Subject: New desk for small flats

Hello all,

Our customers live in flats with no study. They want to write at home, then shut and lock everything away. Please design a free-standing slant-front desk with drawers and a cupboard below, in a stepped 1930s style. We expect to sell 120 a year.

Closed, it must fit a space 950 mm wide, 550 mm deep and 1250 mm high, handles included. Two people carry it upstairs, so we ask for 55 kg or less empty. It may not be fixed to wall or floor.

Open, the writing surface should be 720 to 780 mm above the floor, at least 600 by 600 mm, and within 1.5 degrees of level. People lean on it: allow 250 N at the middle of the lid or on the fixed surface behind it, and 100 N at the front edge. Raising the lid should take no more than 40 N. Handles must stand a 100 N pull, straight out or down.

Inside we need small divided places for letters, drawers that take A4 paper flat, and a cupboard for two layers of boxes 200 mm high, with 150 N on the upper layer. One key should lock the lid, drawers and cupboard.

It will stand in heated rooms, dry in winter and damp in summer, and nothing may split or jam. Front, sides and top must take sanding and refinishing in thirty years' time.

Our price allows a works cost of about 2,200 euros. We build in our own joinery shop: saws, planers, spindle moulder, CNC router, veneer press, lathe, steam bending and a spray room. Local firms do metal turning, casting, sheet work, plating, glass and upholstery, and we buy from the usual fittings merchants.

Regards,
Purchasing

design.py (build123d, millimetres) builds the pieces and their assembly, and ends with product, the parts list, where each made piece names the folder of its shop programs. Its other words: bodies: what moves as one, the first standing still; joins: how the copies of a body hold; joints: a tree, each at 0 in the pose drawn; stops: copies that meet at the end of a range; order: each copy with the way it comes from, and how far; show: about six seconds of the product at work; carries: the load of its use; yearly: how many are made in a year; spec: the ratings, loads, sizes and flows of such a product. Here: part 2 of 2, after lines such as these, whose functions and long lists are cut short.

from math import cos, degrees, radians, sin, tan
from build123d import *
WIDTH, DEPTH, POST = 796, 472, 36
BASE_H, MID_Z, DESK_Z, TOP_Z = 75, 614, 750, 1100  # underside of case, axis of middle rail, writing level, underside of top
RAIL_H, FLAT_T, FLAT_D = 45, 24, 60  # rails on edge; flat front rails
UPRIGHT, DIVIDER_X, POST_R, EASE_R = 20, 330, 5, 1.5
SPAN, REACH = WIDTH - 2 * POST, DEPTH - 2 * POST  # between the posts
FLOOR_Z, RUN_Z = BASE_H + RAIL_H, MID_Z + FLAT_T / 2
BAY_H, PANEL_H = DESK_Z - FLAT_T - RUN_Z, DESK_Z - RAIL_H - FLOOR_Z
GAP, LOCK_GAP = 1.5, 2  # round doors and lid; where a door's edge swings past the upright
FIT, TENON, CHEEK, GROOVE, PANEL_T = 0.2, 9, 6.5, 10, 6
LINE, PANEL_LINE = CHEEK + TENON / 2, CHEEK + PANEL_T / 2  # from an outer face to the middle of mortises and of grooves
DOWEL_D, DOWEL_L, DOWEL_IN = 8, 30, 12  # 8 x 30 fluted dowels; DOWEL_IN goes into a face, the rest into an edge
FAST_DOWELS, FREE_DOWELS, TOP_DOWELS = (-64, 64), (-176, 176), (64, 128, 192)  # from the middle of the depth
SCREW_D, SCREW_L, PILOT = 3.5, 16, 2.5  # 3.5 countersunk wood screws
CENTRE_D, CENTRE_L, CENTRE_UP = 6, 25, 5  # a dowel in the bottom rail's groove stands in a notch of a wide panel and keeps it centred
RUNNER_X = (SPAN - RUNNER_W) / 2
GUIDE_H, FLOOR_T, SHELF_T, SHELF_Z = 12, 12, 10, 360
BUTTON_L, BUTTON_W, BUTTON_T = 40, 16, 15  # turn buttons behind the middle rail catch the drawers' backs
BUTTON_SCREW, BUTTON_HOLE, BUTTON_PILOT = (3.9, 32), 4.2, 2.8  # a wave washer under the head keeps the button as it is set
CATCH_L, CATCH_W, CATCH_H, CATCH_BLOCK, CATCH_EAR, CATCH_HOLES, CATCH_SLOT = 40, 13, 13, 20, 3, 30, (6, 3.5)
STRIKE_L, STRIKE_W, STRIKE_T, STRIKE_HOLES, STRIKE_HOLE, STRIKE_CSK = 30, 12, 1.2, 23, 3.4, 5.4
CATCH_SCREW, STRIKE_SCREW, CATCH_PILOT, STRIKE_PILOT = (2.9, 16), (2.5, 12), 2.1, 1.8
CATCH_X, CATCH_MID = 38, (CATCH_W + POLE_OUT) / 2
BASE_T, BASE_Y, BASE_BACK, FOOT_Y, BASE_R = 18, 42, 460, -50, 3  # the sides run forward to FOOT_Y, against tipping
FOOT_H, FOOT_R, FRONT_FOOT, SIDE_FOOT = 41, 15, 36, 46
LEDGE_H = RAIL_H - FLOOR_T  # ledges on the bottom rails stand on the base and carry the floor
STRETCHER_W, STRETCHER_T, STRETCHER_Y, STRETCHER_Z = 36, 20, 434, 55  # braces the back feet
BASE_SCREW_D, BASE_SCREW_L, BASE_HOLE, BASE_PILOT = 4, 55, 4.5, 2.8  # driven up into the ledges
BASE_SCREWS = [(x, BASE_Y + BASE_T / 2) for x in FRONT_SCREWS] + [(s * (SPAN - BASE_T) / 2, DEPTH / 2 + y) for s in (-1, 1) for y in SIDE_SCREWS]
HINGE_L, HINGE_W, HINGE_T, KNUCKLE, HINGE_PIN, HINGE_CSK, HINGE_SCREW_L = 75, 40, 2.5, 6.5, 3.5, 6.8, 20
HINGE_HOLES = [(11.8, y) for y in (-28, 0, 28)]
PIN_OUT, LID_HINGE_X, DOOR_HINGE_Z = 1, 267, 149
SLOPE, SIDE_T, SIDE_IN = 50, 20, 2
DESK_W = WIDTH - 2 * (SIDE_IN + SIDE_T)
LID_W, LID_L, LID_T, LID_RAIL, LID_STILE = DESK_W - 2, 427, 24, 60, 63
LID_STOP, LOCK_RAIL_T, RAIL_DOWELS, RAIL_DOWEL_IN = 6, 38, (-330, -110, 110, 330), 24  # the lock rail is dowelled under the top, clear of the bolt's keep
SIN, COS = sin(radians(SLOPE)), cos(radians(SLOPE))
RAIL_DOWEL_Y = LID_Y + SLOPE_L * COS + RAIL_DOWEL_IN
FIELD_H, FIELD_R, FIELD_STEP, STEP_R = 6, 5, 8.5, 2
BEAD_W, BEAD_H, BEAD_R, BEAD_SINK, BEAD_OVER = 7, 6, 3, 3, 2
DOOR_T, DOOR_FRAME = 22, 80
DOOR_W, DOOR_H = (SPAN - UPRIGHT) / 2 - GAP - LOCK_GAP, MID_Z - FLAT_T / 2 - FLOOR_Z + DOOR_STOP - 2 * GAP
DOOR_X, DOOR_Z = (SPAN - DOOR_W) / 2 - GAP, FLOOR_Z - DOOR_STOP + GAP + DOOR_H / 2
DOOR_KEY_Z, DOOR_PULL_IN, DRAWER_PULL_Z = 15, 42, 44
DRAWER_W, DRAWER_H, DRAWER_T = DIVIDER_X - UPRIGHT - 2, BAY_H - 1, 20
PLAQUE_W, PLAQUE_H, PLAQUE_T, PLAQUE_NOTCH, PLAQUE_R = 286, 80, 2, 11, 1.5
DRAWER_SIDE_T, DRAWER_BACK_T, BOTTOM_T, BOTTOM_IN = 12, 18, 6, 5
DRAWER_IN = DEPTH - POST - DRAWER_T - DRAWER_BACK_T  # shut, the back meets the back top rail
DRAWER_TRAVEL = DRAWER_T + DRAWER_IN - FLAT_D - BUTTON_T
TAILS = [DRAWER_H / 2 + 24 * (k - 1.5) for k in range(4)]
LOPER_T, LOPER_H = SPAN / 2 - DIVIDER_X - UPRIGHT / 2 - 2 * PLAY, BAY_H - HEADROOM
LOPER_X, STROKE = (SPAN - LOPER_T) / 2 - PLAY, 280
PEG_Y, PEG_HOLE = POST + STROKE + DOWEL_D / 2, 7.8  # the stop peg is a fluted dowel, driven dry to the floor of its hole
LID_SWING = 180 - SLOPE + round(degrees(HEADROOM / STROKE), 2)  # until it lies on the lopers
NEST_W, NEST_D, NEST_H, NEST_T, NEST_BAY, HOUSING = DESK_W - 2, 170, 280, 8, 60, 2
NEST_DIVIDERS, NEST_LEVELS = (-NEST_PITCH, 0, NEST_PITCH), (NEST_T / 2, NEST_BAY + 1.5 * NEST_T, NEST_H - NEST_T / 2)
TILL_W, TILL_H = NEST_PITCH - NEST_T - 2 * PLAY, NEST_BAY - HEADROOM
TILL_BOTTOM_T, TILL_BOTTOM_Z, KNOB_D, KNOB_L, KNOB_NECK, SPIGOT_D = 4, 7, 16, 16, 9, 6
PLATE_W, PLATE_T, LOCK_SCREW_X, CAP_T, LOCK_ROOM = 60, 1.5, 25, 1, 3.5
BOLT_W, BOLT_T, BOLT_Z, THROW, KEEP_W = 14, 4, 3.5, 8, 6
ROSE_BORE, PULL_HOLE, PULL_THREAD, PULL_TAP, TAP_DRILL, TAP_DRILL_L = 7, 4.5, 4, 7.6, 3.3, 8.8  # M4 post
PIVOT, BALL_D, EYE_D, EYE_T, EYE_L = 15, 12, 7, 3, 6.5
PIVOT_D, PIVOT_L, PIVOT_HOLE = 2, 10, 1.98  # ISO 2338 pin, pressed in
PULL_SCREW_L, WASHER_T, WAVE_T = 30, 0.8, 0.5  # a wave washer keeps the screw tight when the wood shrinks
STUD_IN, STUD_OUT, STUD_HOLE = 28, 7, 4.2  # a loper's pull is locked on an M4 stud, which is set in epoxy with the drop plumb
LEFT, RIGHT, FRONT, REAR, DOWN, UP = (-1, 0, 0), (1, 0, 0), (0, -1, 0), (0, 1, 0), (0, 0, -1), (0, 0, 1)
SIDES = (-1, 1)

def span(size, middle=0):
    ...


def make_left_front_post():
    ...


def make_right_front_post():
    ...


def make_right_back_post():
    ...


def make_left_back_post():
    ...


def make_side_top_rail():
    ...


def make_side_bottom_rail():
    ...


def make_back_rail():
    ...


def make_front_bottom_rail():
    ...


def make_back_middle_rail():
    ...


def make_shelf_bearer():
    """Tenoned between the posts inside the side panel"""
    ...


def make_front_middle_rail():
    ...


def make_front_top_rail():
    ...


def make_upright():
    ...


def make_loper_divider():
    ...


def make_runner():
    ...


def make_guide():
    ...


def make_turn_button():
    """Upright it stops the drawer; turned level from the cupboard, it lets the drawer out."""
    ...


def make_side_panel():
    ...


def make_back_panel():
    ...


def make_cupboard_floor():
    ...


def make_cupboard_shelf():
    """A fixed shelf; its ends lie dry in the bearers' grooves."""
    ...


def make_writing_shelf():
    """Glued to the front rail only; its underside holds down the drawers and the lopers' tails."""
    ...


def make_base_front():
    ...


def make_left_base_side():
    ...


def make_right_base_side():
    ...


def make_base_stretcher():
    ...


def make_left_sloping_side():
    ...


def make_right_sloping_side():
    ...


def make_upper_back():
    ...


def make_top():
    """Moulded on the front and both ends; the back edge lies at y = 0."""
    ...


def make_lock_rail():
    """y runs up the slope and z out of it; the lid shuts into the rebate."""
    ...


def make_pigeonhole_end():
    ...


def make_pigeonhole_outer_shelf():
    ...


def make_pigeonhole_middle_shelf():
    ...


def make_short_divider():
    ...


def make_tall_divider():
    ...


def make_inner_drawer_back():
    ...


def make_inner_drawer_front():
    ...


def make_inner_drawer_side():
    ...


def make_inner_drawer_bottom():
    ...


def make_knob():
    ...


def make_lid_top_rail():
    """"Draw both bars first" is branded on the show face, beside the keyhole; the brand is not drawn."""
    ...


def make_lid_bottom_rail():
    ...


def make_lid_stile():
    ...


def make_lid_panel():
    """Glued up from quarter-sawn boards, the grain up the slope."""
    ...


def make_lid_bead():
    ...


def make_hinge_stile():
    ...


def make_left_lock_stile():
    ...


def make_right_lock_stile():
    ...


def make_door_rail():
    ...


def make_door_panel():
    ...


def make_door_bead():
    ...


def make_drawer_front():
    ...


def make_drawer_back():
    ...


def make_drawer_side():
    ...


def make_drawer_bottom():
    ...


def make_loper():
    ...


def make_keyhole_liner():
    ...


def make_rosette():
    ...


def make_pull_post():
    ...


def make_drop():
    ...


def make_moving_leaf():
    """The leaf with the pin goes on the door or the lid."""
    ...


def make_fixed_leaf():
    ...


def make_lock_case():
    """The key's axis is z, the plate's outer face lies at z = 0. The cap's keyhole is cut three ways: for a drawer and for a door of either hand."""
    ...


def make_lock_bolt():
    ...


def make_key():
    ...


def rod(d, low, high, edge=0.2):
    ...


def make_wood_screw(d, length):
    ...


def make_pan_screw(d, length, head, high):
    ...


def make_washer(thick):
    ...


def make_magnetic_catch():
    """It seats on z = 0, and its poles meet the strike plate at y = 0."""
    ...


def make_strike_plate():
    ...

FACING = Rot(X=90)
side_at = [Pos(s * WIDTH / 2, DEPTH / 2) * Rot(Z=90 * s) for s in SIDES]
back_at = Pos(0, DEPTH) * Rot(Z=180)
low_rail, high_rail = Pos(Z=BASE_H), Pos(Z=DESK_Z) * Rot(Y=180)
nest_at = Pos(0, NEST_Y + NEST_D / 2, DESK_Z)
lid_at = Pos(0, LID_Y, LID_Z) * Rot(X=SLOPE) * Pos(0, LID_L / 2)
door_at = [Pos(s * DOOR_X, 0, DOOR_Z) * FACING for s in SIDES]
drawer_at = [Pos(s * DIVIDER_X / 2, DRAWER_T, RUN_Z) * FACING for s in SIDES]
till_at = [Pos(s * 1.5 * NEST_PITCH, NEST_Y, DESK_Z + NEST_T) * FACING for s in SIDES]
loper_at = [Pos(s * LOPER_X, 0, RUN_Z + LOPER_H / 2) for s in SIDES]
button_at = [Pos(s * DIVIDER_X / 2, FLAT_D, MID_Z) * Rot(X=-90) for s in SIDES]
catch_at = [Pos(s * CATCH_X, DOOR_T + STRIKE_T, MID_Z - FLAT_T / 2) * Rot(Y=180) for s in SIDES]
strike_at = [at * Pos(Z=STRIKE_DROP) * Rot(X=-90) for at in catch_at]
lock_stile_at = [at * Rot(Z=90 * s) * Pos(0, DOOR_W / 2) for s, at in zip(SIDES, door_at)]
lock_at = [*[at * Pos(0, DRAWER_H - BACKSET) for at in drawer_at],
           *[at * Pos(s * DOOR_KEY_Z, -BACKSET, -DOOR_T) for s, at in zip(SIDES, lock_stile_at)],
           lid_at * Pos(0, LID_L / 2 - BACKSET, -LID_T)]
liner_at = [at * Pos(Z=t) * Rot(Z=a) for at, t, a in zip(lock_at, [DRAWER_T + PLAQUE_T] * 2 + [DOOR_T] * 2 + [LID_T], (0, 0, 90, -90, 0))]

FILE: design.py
pull_at = [*[at * Pos(0, DRAWER_PULL_Z, DRAWER_T + PLAQUE_T) for at in drawer_at],
           *[at * Pos(s * (DOOR_PULL_IN - DOOR_W / 2), 0) for s, at in zip(SIDES, door_at)],
           *[at * FACING for at in loper_at]]
washer_at = [*[at * Pos(Z=-DOOR_T) * Rot(X=180) for at in pull_at[:4]], *[at * Pos(Z=BUTTON_T) for at in button_at]]

head_at = [at * Pos(Z=WASHER_T + WAVE_T) for at in washer_at]
pivot_at = [at * Pos(Z=PIVOT) for at in pull_at]
# Hinges: 1 to 4 on the doors, 5 and 6 on the lid
pin_at = [*[Plane((s * (SPAN - GAP) / 2, -PIN_OUT, DOOR_Z + k * DOOR_HINGE_Z), REAR, (-s, 0, 0)).location for s in SIDES for k in SIDES],
          *[Plane((s * LID_HINGE_X, -PIN_OUT, DESK_Z + GAP / 2), REAR, UP).location for s in SIDES]]
fixed_at = [at * Pos(Z=-KNUCKLE / 2) for at in pin_at]
moving_at = [at * Rot(Y=angle) * Pos(Z=-KNUCKLE / 2) for at, angle in zip(pin_at, [180] * 4 + [180 - SLOPE] * 2)]
hinge_screw_at = [at * Pos(s * x, y, HINGE_T + SCREW_D - HINGE_CSK / 2)
                  for s, leaves in zip((1, -1), (fixed_at, moving_at)) for at in leaves for x, y in HINGE_HOLES]

if __name__ == "__main__":
    fixed_leaf, moving_leaf, lock_case, hinge_screw = make_fixed_leaf(), make_moving_leaf(), make_lock_case(), make_wood_screw(SCREW_D, HINGE_SCREW_L)
    dowel, sunk, side_x = rod(DOWEL_D, *span(DOWEL_L), 1), Pos(Z=DOWEL_L / 2 - DOWEL_IN), (DESK_W + SIDE_T) / 2
    centring = Pos(Z=CENTRE_UP - CENTRE_L / 2) * rod(CENTRE_D, *span(CENTRE_L), 1)
    assembly = Compound(children=[
        Pos(-WIDTH / 2, 0) * make_left_front_post(),  # Left front post-1
        Pos(WIDTH / 2, 0) * make_right_front_post(),  # Right front post-1
        back_at * Pos(WIDTH / 2, 0) * make_left_back_post(),  # Left back post-1
        back_at * Pos(-WIDTH / 2, 0) * make_right_back_post(),  # Right back post-1
        *[at * high_rail * make_side_top_rail() for at in side_at],  # Side top rail
        *[at * low_rail * make_side_bottom_rail() for at in side_at],  # Side bottom rail
        *[at * Pos(Z=FLOOR_Z + PANEL_H / 2) * make_side_panel() for at in side_at],  # Side panel
        *[at * Pos(0, PANEL_LINE, FLOOR_Z - GROOVE) * centring for at in side_at],  # Centring dowel
        *[back_at * at * make_back_rail() for at in (low_rail, high_rail)],  # Back rail
        back_at * Pos(0, PANEL_LINE, FLOOR_Z - GROOVE) * make_back_panel(),  # Back panel-1
        Pos(0, DEPTH - POST, RUN_Z) * make_back_middle_rail(),  # Back middle rail-1
        low_rail * make_front_bottom_rail(),  # Front bottom rail-1
        Pos(Z=MID_Z) * make_front_middle_rail(),  # Front middle rail-1
        Pos(Z=DESK_Z - FLAT_T / 2) * make_front_top_rail(),  # Front top rail-1
        Pos() * make_upright(),  # Upright-1
        *[Pos(s * DIVIDER_X, 0, RUN_Z) * make_loper_divider() for s in SIDES],  # Loper divider
        *[Pos(x, FLAT_D, MID_Z) * make_runner() for x in (-RUNNER_X, 0, RUNNER_X)],  # Runner
        *[Pos(x, DEPTH / 2, RUN_Z) * make_guide() for x in (-DIVIDER_X, 0, DIVIDER_X)],  # Guide
        *[at * make_turn_button() for at in button_at],  # Turn button
        *[at * make_pan_screw(*BUTTON_SCREW, 7.4, 3.2) for at in head_at[4:]],  # Button screw
        Pos(0, DEPTH / 2, BASE_H + LEDGE_H) * make_cupboard_floor(),  # Cupboard floor-1
        Pos(0, DEPTH / 2, SHELF_Z - (SHELF_T + FIT) / 2) * make_cupboard_shelf(),  # Cupboard shelf-1
        *[at * Pos(0, POST, SHELF_Z) * make_shelf_bearer() for at in side_at],  # Shelf bearer
        Pos(Z=DESK_Z - FLAT_T / 2) * make_writing_shelf(),  # Writing shelf-1
        Pos(0, BASE_Y) * make_base_front(),  # Base front-1
        Pos((BASE_T - SPAN) / 2, 0) * make_left_base_side(),  # Left base side-1
        Pos((SPAN - BASE_T) / 2, 0) * make_right_base_side(),  # Right base side-1
        Pos(0, STRETCHER_Y, STRETCHER_Z) * make_base_stretcher(),  # Base stretcher-1
        *[Pos(x, y, FOOT_H) * Rot(X=180) * make_wood_screw(BASE_SCREW_D, BASE_SCREW_L) for x, y in BASE_SCREWS],  # Base screw
        Pos(SIDE_IN - WIDTH / 2, 0, DESK_Z) * make_left_sloping_side(),  # Left sloping side-1
        Pos(WIDTH / 2 - SIDE_IN, 0, DESK_Z) * make_right_sloping_side(),  # Right sloping side-1
        *[Pos(s * side_x, DEPTH / 2 + y, DESK_Z) * sunk * dowel for s in SIDES for y in FAST_DOWELS + FREE_DOWELS],  # Side dowel
        *[Pos(s * side_x, DEPTH / 2 + y, TOP_Z) * Rot(X=180) * sunk * dowel for s in SIDES for y in TOP_DOWELS],  # Top dowel
        back_at * Pos(0, PANEL_LINE, DESK_Z) * make_upper_back(),  # Upper back-1
        Pos(0, DEPTH, TOP_Z) * make_top(),  # Top-1
        lid_at * Pos(0, LID_L / 2 + GAP) * make_lock_rail(),  # Lock rail-1
        *[Pos(x, RAIL_DOWEL_Y, TOP_Z) * Rot(X=180) * sunk * dowel for x in RAIL_DOWELS],  # Rail dowel
        *[nest_at * Rot(Z=a) * Pos(-NEST_W / 2, 0) * make_pigeonhole_end() for a in (0, 180)],  # Pigeonhole end

        *[nest_at * Pos(Z=z) * Rot(X=a) * make_pigeonhole_outer_shelf() for z, a in zip(NEST_LEVELS[::2], (0, 180))],  # Pigeonhole outer shelf
        nest_at * Pos(Z=NEST_LEVELS[1]) * make_pigeonhole_middle_shelf(),  # Pigeonhole middle shelf-1
        *[nest_at * Pos(x, 0, NEST_T - HOUSING) * make_short_divider() for x in NEST_DIVIDERS],  # Short divider
        *[nest_at * Pos(x, 0, NEST_BAY + 2 * NEST_T - HOUSING) * make_tall_divider() for x in NEST_DIVIDERS],  # Tall divider
        *[at * make_inner_drawer_front() for at in till_at],  # Inner drawer front
        *[at * Pos(Z=-NEST_D) * Rot(Y=180) * make_inner_drawer_back() for at in till_at],  # Inner drawer back
        *[at * Pos(s * TILL_W / 2, 0, -NEST_D / 2) * Rot(Y=-90 * s) * make_inner_drawer_side() for at in till_at for s in SIDES],  # Inner drawer side

        *[at * Pos(0, TILL_BOTTOM_Z - TILL_BOTTOM_T / 2, -NEST_D / 2) * Rot(X=-90) * make_inner_drawer_bottom() for at in till_at],  # Inner drawer bottom
        *[at * Pos(0, TILL_H / 2) * make_knob() for at in till_at],  # Knob
        lid_at * Pos(0, LID_L / 2) * make_lid_top_rail(),  # Lid top rail-1
        lid_at * Rot(Z=180) * Pos(0, LID_L / 2) * make_lid_bottom_rail(),  # Lid bottom rail-1
        *[lid_at * Rot(Z=-90 * s) * Pos(0, LID_W / 2) * make_lid_stile() for s in SIDES],  # Lid stile
        lid_at * make_lid_panel(),  # Lid panel-1
        lid_at * Pos(0, LID_RAIL - LID_L / 2 - GROOVE, -LID_T / 2) * Rot(X=-90) * centring,  # Centring dowel-3
        lid_at * Pos(Z=FIELD_H - BEAD_SINK) * make_lid_bead(),  # Lid bead-1
        *[at * Rot(Z=-90 * s) * Pos(0, DOOR_W / 2) * make_hinge_stile() for s, at in zip(SIDES, door_at)],  # Hinge stile
        lock_stile_at[0] * make_left_lock_stile(),  # Left lock stile-1
        lock_stile_at[1] * make_right_lock_stile(),  # Right lock stile-1
        *[at * Rot(Z=a) * Pos(0, DOOR_H / 2) * make_door_rail() for at in door_at for a in (180, 0)],  # Door rail
        *[at * make_door_panel() for at in door_at],  # Door panel
        *[at * Pos(Z=FIELD_H - BEAD_SINK) * make_door_bead() for at in door_at],  # Door bead
        *[at * make_drawer_front() for at in drawer_at],  # Drawer front
        *[at * Pos(Z=-DRAWER_IN) * Rot(Y=180) * make_drawer_back() for at in drawer_at],  # Drawer back
        *[at * Pos(s * DRAWER_W / 2, 0, -DRAWER_IN / 2) * Rot(Y=-90 * s) * make_drawer_side() for at in drawer_at for s in SIDES],  # Drawer side
        *[at * Pos(0, TAILS[0] - BOTTOM_T / 2, -DRAWER_IN / 2) * Rot(X=-90) * make_drawer_bottom() for at in drawer_at],  # Drawer bottom
        *[at * Rot(Y=a) * make_loper() for at, a in zip(loper_at, (0, 180))],  # Loper
        *[at * Pos(-s * LOPER_T / 2, PEG_Y) * Rot(Y=90) * dowel for s, at in zip(SIDES, loper_at)],  # Stop peg
        *[at * fixed_leaf for at in fixed_at],  # Fixed leaf
        *[at * moving_leaf for at in moving_at],  # Moving leaf
        *[at * hinge_screw for at in hinge_screw_at],  # Hinge screw
        *[at * lock_case for at in lock_at],  # Lock case
        *[at * make_lock_bolt() for at in lock_at],  # Lock bolt
        *[at * Pos(s * LOCK_SCREW_X, 0) * Rot(X=180) * make_wood_screw(SCREW_D, SCREW_L) for at in lock_at for s in SIDES],  # Lock screw
        lock_at[4] * make_key(),  # Key-1
        *[at * make_magnetic_catch() for at in catch_at],  # Magnetic catch
        *[at * Pos(x, CATCH_MID, CATCH_EAR) * make_pan_screw(*CATCH_SCREW, 5.5, 2.4) for at in catch_at for x in span(CATCH_HOLES)],  # Catch screw
        *[at * make_strike_plate() for at in strike_at],  # Strike plate
        *[at * Pos(x, 0, STRIKE_SCREW[0] - STRIKE_CSK / 2) * make_wood_screw(*STRIKE_SCREW) for at in strike_at for x in span(STRIKE_HOLES)],  # Strike screw
        *[at * make_keyhole_liner() for at in liner_at],  # Keyhole liner
        *[at * make_rosette() for at in pull_at],  # Rosette
        *[at * make_pull_post() for at in pull_at],  # Pull post
        *[at * Rot(X=-90) * make_drop() for at in pivot_at],  # Drop
        *[at * Rot(Y=90) * Pos(Z=-PIVOT_L / 2) * rod(PIVOT_D, 0, PIVOT_L) for at in pivot_at],  # Pivot pin
        *[at * make_washer(WASHER_T) for at in washer_at],  # Washer
        *[at * Pos(Z=WASHER_T) * make_washer(WAVE_T) for at in washer_at],  # Wave washer
        *[at * make_pan_screw(PULL_THREAD, PULL_SCREW_L, 8, 3.1) for at in head_at[:4]],  # Pull screw
        *[at * Pos(Z=STUD_OUT) * rod(PULL_THREAD, -STUD_IN - STUD_OUT, 0, 0.45) for at in pull_at[4:]],  # Pull stud
    ])


# Order of assembly, bodies and joins
def copies(name, *numbers):
    return [f"{name}-{n}" for n in numbers]


def some(name, first, count):
    return copies(name, *range(first, first + count))


def put(way, travel, *names):
    return {"put": list(names), "from": list(way), "travel": travel}


def built(name, steps, way, travel):
    return [{"group": name, "steps": steps}, put(way, travel, "@" + name)]


def members(steps):
    return [c for step in steps for c in step.get("put") or members(step["steps"]) if c[0] != "@"]


def body(steps, *more):
    """What these steps put together, less the parts that move on it."""
    return [c for c in members(steps) if not c.startswith(("Drop", "Lock bolt"))] + list(more)


def glue(one, *others):
    return [[one, other, "glue"] for other in others]


UPHILL, DOWNHILL, OUTWARD, INWARD = (0, COS, SIN), (0, -COS, -SIN), (0, -SIN, COS), (0, SIN, -COS)
HANDS = {1: "Left", 2: "Right"}
OUTSIDE = {1: LEFT, 2: RIGHT}


def lock_steps(n, inside, outside):
    return [put(inside, 20, f"Lock case-{n}", f"Lock bolt-{n}"), put(inside, 20, *some("Lock screw", 2 * n - 1, 2)), put(outside, 10, f"Keyhole liner-{n}")]


def pull_steps(n):
    """The drop is pinned in its post on the bench."""
    pinned = [put(FRONT, 15, f"Pull post-{n}"), put(FRONT, 15, f"Drop-{n}"), put(RIGHT, 15, f"Pivot pin-{n}")]
    screwed = [put(REAR, 10, f"Washer-{n}"), put(REAR, 10, f"Wave washer-{n}"), put(REAR, 35, f"Pull screw-{n}")] if n < 5 else []
    stud = [] if screwed else [put(REAR, 15, f"Pull stud-{n - 4}")]
    return [put(FRONT, 15, f"Rosette-{n}"), *built(f"pull {n}", pinned + stud, FRONT, 40), *screwed]


def side_steps(n):
    return [put(UP, 20, f"Side bottom rail-{n}"), put(UP, 35, f"Centring dowel-{n}"), put(UP, 20, f"Side panel-{n}"), put(UP, 20, f"Side top rail-{n}"),
            put(FRONT, 30, f"{HANDS[n]} front post-1"), put(REAR, 30, f"Shelf bearer-{n}"), put(REAR, 30, f"{HANDS[n]} back post-1")]


def button_steps(n):
    """Fitted behind the middle rail from inside the cupboard, once the drawer is in."""
    return [{"put": [name], "path": [[0, 45, 0], [0, 0, -80], [0, -200, 0]]}
            for name in (f"Turn button-{n}", f"Washer-{n + 4}", f"Wave washer-{n + 4}", f"Button screw-{n}")]


def hang(name, steps, first, on_flap, on_case, way):
    """A door or the lid goes on its two hinges."""
    fixed, moving, clear = some("Fixed leaf", first, 2), some("Moving leaf", first, 2), [80 * v for v in way]
    steps = steps + [put(on_flap, 10, *hinge) for hinge in zip(fixed, moving)]
    steps.append(put(on_flap, 20, *some("Hinge screw", 3 * first + 16, 6)) | {"aside": dict.fromkeys(fixed, [80 * v for v in on_flap])})
    flap = [c for c in members(steps) if c not in fixed]
    return [*built(name, steps, way, 60), put(on_case, 20, *some("Hinge screw", 3 * first - 2, 6)) | {"aside": dict.fromkeys(flap, clear)}]


def box_steps(kind, n):
    return [put(FRONT, 20, f"{kind} front-{n}"), put(REAR, 20, f"{kind} bottom-{n}"), put(REAR, 20, f"{kind} back-{n}"),
            put(LEFT, 20, f"{kind} side-{2 * n - 1}"), put(RIGHT, 20, f"{kind} side-{2 * n}")]


drawer_steps = {n: box_steps("Drawer", n) + lock_steps(n, REAR, FRONT) + pull_steps(n) for n in HANDS}
till_steps = {n: box_steps("Inner drawer", n) + [put(FRONT, 15, f"Knob-{n}")] for n in HANDS}
loper_steps = {n: [put(FRONT, 20, f"Loper-{n}")] + pull_steps(n + 4) for n in HANDS}
door_steps = {n: [put(UP, 20, f"Door panel-{n}"), put(DOWN, 50, f"Door rail-{2 * n - 1}"), put(UP, 50, f"Door rail-{2 * n}"),
                  put(OUTSIDE[n], 40, f"Hinge stile-{n}"), put(OUTSIDE[3 - n], 40, f"{HANDS[n]} lock stile-1"), put(FRONT, 10, f"Door bead-{n}")]
              + [put(REAR, 10, f"Strike plate-{n}"), put(REAR, 20, *some("Strike screw", 2 * n - 1, 2))]
              + lock_steps(n + 2, REAR, FRONT) + pull_steps(n + 2) for n in HANDS}
lid_steps = [put(UP, 20, "Lid bottom rail-1"), put(UPHILL, 35, "Centring dowel-3"), put(UPHILL, 40, "Lid stile-1", "Lid stile-2"), put(UPHILL, 380, "Lid panel-1"),
             put(UPHILL, 40, "Lid top rail-1"), put(OUTWARD, 10, "Lid bead-1")] + lock_steps(5, INWARD, OUTWARD)
nest_steps = [put(UP, 20, "Pigeonhole outer shelf-1"), put(UP, 10, *some("Short divider", 1, 3)), put(UP, 10, "Pigeonhole middle shelf-1"),
              put(UP, 10, *some("Tall divider", 1, 3)), put(UP, 10, "Pigeonhole outer shelf-2"), put(LEFT, 10, "Pigeonhole end-1"), put(RIGHT, 10, "Pigeonhole end-2")]
web_steps = [put(UP, 20, "Front middle rail-1"), put(REAR, 20, *some("Runner", 1, 3)), put(REAR, 20, "Back middle rail-1"), put(FRONT, 40, "Upright-1"),
             put(UP, 20, *some("Loper divider", 1, 2)), put(UP, 30, *some("Guide", 1, 3)), put(UP, 20, "Front top rail-1"), put(REAR, 20, "Writing shelf-1"),
             put(DOWN, 20, *some("Magnetic catch", 1, 2)), put(DOWN, 20, *some("Catch screw", 1, 4))]
top_steps = [put(UP, 20, "Top-1"), put(DOWN, 20, *some("Rail dowel", 1, 4)), put(DOWN, 25, "Lock rail-1")]
order = [
    {"put": ["Left base side-1"]}, put(RIGHT, 20, "Base stretcher-1", "Base front-1"), put(RIGHT, 20, "Right base side-1"),
    put(UP, 20, "Front bottom rail-1", "Back rail-1"), put(UP, 20, "Cupboard floor-1"),
    *built("web", web_steps, UP, 20), put(UP, 20, "Back panel-1"), put(UP, 20, "Back rail-2"),
    *built("left side", side_steps(1), LEFT, 30), put(RIGHT, 780, "Cupboard shelf-1"), *built("right side", side_steps(2), RIGHT, 30),
    put(DOWN, 100, *some("Base screw", 1, 6)),
    put(UP, 20, *some("Side dowel", 1, 8)), put(UP, 40, "Left sloping side-1", "Right sloping side-1"), put(UP, 360, "Upper back-1"),
    *built("pigeonholes", nest_steps, FRONT, 480), put(UP, 25, *some("Top dowel", 1, 6)), *built("top", top_steps, UP, 50),
    *[step for n, hand in HANDS.items() for step in (
        *built(f"{hand} inner drawer", till_steps[n], FRONT, 200), *built(f"{hand} loper", loper_steps[n], FRONT, 450),
        {"put": [f"Stop peg-{n}"], "path": [[40 * OUTSIDE[3 - n][0], 0, 0], [0, -DEPTH, 0]]},
        *built(f"{hand} drawer", drawer_steps[n], FRONT, 450), *button_steps(n))],
    *hang("left door", door_steps[1], 1, LEFT, RIGHT, FRONT), *hang("right door", door_steps[2], 3, RIGHT, LEFT, FRONT),
    *hang("lid", lid_steps, 5, INWARD, UP, OUTWARD), put(OUTWARD, 30, "Key-1"),
]

bodies = {"case": [], "lid": body(lid_steps, *some("Moving leaf", 5, 2), *some("Hinge screw", 31, 6)), "key": ["Key-1"],
          **{f"bolt {n}": [f"Lock bolt-{n}"] for n in range(1, 6)}, **{f"drop {n}": [f"Drop-{n}"] for n in range(1, 7)}}
joins = [*glue("Cupboard floor-1", "Front bottom rail-1", "Back rail-1", *some("Side bottom rail", 1, 2)),
         *glue("Upright-1", "Front bottom rail-1", "Front middle rail-1", "Front top rail-1"), *glue("Front top rail-1", "Writing shelf-1"),
         *glue("Top-1", "Lock rail-1", *some("Top dowel", 1, 6), *some("Rail dowel", 1, 4)), *glue("Lock rail-1", *some("Rail dowel", 1, 4)),
         *glue("Upper back-1", "Pigeonhole middle shelf-1", *some("Pigeonhole outer shelf", 1, 2)),
         *glue("Pigeonhole outer shelf-1", *some("Short divider", 1, 3)), *glue("Pigeonhole outer shelf-2", *some("Tall divider", 1, 3)),
         *glue("Pigeonhole middle shelf-1", *some("Short divider", 1, 3), *some("Tall divider", 1, 3)),
         *[j for n in (1, 2, 3) for j in glue(f"Runner-{n}", "Front middle rail-1", "Back middle rail-1", f"Guide-{n}")],
         *[j for n in HANDS for j in glue(f"Lid stile-{n}", "Lid top rail-1", "Lid bottom rail-1")],
         *glue("Lid panel-1", "Lid bead-1"), *glue("Lid bottom rail-1", "Centring dowel-3"), *glue("Lid top rail-1", "Keyhole liner-5"),
         *[["Cupboard shelf-1", bearer, "rests"] for bearer in some("Shelf bearer", 1, 2)], *[[f"Pivot pin-{n}", f"Pull post-{n}", "press"] for n in range(1, 7)]]
joints, stops = [], []


def joint(name, kind, on, at, axis, **more):
    joints.append({"name": name, "type": kind, "on": on, "moves": name, "at": list(at.position), "axis": list(axis), **more})


def stop(name, at, *between):
    stops.append({"joint": name, "at": at, "between": list(between)})


for n, hand in HANDS.items():
    door, drawer, till, loper, button = (f"{hand.lower()} {kind}" for kind in ("door", "drawer", "inner drawer", "loper", "turn button"))
    side_rails, pair = (f"Side top rail-{n}", f"Side bottom rail-{n}", f"Shelf bearer-{n}"), (2 * n - 1, 2 * n)
    bodies |= {door: body(door_steps[n], *copies("Moving leaf", *pair), *some("Hinge screw", 6 * n + 13, 6)), drawer: body(drawer_steps[n]),
               till: body(till_steps[n]), loper: body(loper_steps[n], f"Stop peg-{n}"), button: [f"Turn button-{n}"]}
    joins += [*glue(f"{hand} front post-1", *side_rails, "Front bottom rail-1", "Front middle rail-1", "Front top rail-1"),
              *glue(f"{hand} back post-1", *side_rails, "Back rail-1", "Back rail-2", "Back middle rail-1"),
              *glue(f"{hand} base side-1", "Base front-1", "Base stretcher-1"),
              *glue(f"Loper divider-{n}", "Front middle rail-1", "Front top rail-1"), *glue(f"Side top rail-{n}", *some("Side dowel", 4 * n - 3, 2)),
              *glue(f"{hand} sloping side-1", *some("Side dowel", 4 * n - 3, 4), *some("Top dowel", 3 * n - 2, 3)),
              *glue(f"Pigeonhole end-{n}", "Pigeonhole middle shelf-1", *some("Pigeonhole outer shelf", 1, 2)),
              *glue(f"Hinge stile-{n}", *copies("Door rail", *pair)), *glue(f"{hand} lock stile-1", *copies("Door rail", *pair), f"Keyhole liner-{n + 2}"),
              *glue(f"Door panel-{n}", f"Door bead-{n}"), *glue(f"Drawer front-{n}", f"Keyhole liner-{n}"), *glue(f"Inner drawer front-{n}", f"Knob-{n}"),
              *[j for kind in ("Drawer", "Inner drawer") for end in ("front", "back") for j in glue(f"{kind} {end}-{n}", *copies(f"{kind} side", *pair))],
              *glue(f"Pull stud-{n}", f"Loper-{n}", f"Pull post-{n + 4}"), [f"Stop peg-{n}", f"Loper-{n}", "press"], *glue(f"Side bottom rail-{n}", f"Centring dowel-{n}")]
    joint(door, "hinge", "case", pin_at[2 * n - 1], DOWN if n == 1 else UP, range=[0, 180], holds_by=[f"Magnetic catch-{n}", f"Strike plate-{n}"])
    joint(drawer, "slide", "case", drawer_at[n - 1], FRONT, range=[0, DRAWER_TRAVEL])  # the lowered lid bars it
    joint(button, "hinge", "case", button_at[n - 1], REAR, holds_by=[f"Washer-{n + 4}", f"Turn button-{n}"])
    joint(till, "slide", "case", till_at[n - 1], FRONT, range=[0, NEST_D], comes_out=True, after={"lid": LID_SWING})
    joint(loper, "slide", "case", loper_at[n - 1], FRONT, range=[0, STROKE])
    joint(f"bolt {n}", "slide", drawer, lock_at[n - 1], UP, range=[0, THROW])
    joint(f"bolt {n + 2}", "slide", door, lock_at[n + 1], OUTSIDE[3 - n], range=[0, THROW])
    for k, carrier in ((n, drawer), (n + 2, door), (n + 4, loper)):
        joint(f"drop {k}", "hinge", carrier, pivot_at[k - 1], LEFT, slack=True)
    stop(door, 0, f"{hand} lock stile-1", "Front bottom rail-1")
    stop(drawer, 0, f"Drawer back-{n}", "Back rail-2")
    stop(drawer, DRAWER_TRAVEL, f"Drawer back-{n}", f"Turn button-{n}")
    stop(till, 0, f"Inner drawer back-{n}", "Upper back-1")
    stop(loper, 0, f"Loper-{n}", "Back rail-2")
    stop(loper, STROKE, f"Stop peg-{n}", f"Loper divider-{n}")
    stop("lid", LID_SWING, f"Lid stile-{n}", f"Loper-{n}")
joint("lid", "hinge", "case", pin_at[4], RIGHT, range=[0, LID_SWING], holds_by="hand", after={"left loper": STROKE, "right loper": STROKE})
# One turn of the key throws the bolt of any of the five locks, and a lever inside holds it; key and bolts are separate joints here
joint("bolt 5", "slide", "lid", lock_at[4], UPHILL, range=[0, THROW])
joint("key", "turn-slide", "lid", lock_at[4], OUTWARD, range={"turn": [0, 360], "slide": [0, LID_T]}, comes_out=True)  # a little turned, it is the lid's handle
stop("lid", 0, "Lid top rail-1", "Lock rail-1")

TEAK = """Left front post, Right front post, Left back post, Right back post, Side top rail, Side bottom rail, Side panel, Back rail,
    Back middle rail, Front bottom rail, Front middle rail, Front top rail, Upright, Loper divider, Runner, Guide, Cupboard shelf, Writing shelf,
    Base front, Left base side, Right base side, Base stretcher, Left sloping side, Right sloping side, Top, Lock rail,
    Pigeonhole end, Pigeonhole outer shelf, Pigeonhole middle shelf, Short divider, Tall divider, Inner drawer front, Inner drawer back,
    Inner drawer side, Knob, Lid top rail, Lid bottom rail, Lid stile, Lid panel, Lid bead, Hinge stile, Left lock stile, Right lock stile,
    Door rail, Door panel, Door bead, Drawer front, Drawer back, Drawer side, Loper, Shelf bearer, Turn button"""
MADE = [(TEAK, "teak", "teak"), ("Back panel, Upper back, Cupboard floor, Drawer bottom, Inner drawer bottom", "plywood", "teak"),
        ("Rosette, Pull post, Drop", "brass C360", "brass"), ("Keyhole liner", "brass C260", "brass")]
HINGE = {"bought": "solid drawn brass butt hinge 75 x 40 x 2.5, 3 screws a leaf, 25 kg a pair", "material": "brass", "finish": "brass"}
LOCK = {"bought": "half-mortise lever cabinet lock 60 x 35, backset 21, three-way keyhole, keyed alike", "material": "brass", "finish": "brass"}
DOWEL = {"bought": "wood dowel 8 x 30, beech, fluted", "material": "beech", "finish": "beech", "grams": 1}  # drawn smooth
SCREWS = {"Hinge screw": (SCREW_D, HINGE_SCREW_L), "Lock screw": (SCREW_D, SCREW_L), "Strike screw": STRIKE_SCREW, "Base screw": (BASE_SCREW_D, BASE_SCREW_L)}

product = {
    "name": "Slant-front bureau",
    "yearly": 120,
    "pieces": {
        **{name: {"folder": name.lower().replace(" ", "_"), "material": material, "finish": finish}
           for names, material, finish in MADE for name in map(str.strip, names.split(","))},
        "Fixed leaf": {**HINGE, "grams": 31}, "Moving leaf": {**HINGE, "grams": 41},
        "Lock case": {**LOCK, "grams": 55}, "Lock bolt": {**LOCK, "grams": 10}, "Key": {**LOCK, "grams": 12},
        "Side dowel": DOWEL, "Top dowel": DOWEL, "Rail dowel": DOWEL, "Stop peg": DOWEL,
        "Centring dowel": {**DOWEL, "bought": "wood dowel 6 x 25, beech, fluted", "grams": 0.5},
        **{name: {"bought": f"WOOD {d}x{length}", "finish": "brass"} for name, (d, length) in SCREWS.items()},
        "Pull screw": {"bought": f"ISO7045 M4x{PULL_SCREW_L}"}, "Washer": {"bought": "ISO7089 M4"}, "Wave washer": {"bought": "DIN137 M4"},
        "Pivot pin": {"bought": f"ISO2338 {PIVOT_D}x{PIVOT_L}"}, "Pull stud": {"bought": f"ROD M4x{STUD_IN + STUD_OUT}"},
        "Magnetic catch": {"bought": "magnetic catch 40 x 13, 3 kg", "material": "abs", "finish": "brown plastic", "grams": 11},
        "Strike plate": {"bought": "strike plate 30 x 12 of the magnetic catch", "material": "mild steel", "finish": "zinc steel", "grams": 3},
        "Catch screw": {"bought": "TAPPING {}x{}".format(*CATCH_SCREW)}, "Button screw": {"bought": "TAPPING {}x{}".format(*BUTTON_SCREW)},
    },
    "bodies": bodies, "joins": joins, "joints": joints, "stops": stops, "order": order,
    "carries": [{"on": ["Writing shelf-1"], "newtons": 250}, {"on": ["Cupboard shelf-1"], "newtons": 150}],
    # On its lopers the lid is rated for 250 N at its middle or 100 N at its front edge; the empty bureau, its doors open, stands up to 655 N and 285 N there
    "spec": {"size": [826, 522, 1120],
             "loads": [{"joint": "lid", "newtons": 250, "at": list(lid_at.position)}]},
    "show": [
        {"move": {"right drawer": 250, "drop 2": 60, "key.turn": 360, "bolt 5": THROW}, "seconds": 1},
        {"move": {"right drawer": 0, "drop 2": 0, "key.turn": 0, "bolt 5": 0, "left loper": STROKE, "right loper": STROKE}, "seconds": 1.4},
        {"move": {"lid": LID_SWING}, "seconds": 2},
        {"move": {"left inner drawer": 120, "left door": 100, "right door": 100}, "seconds": 1.6},
    ],
}
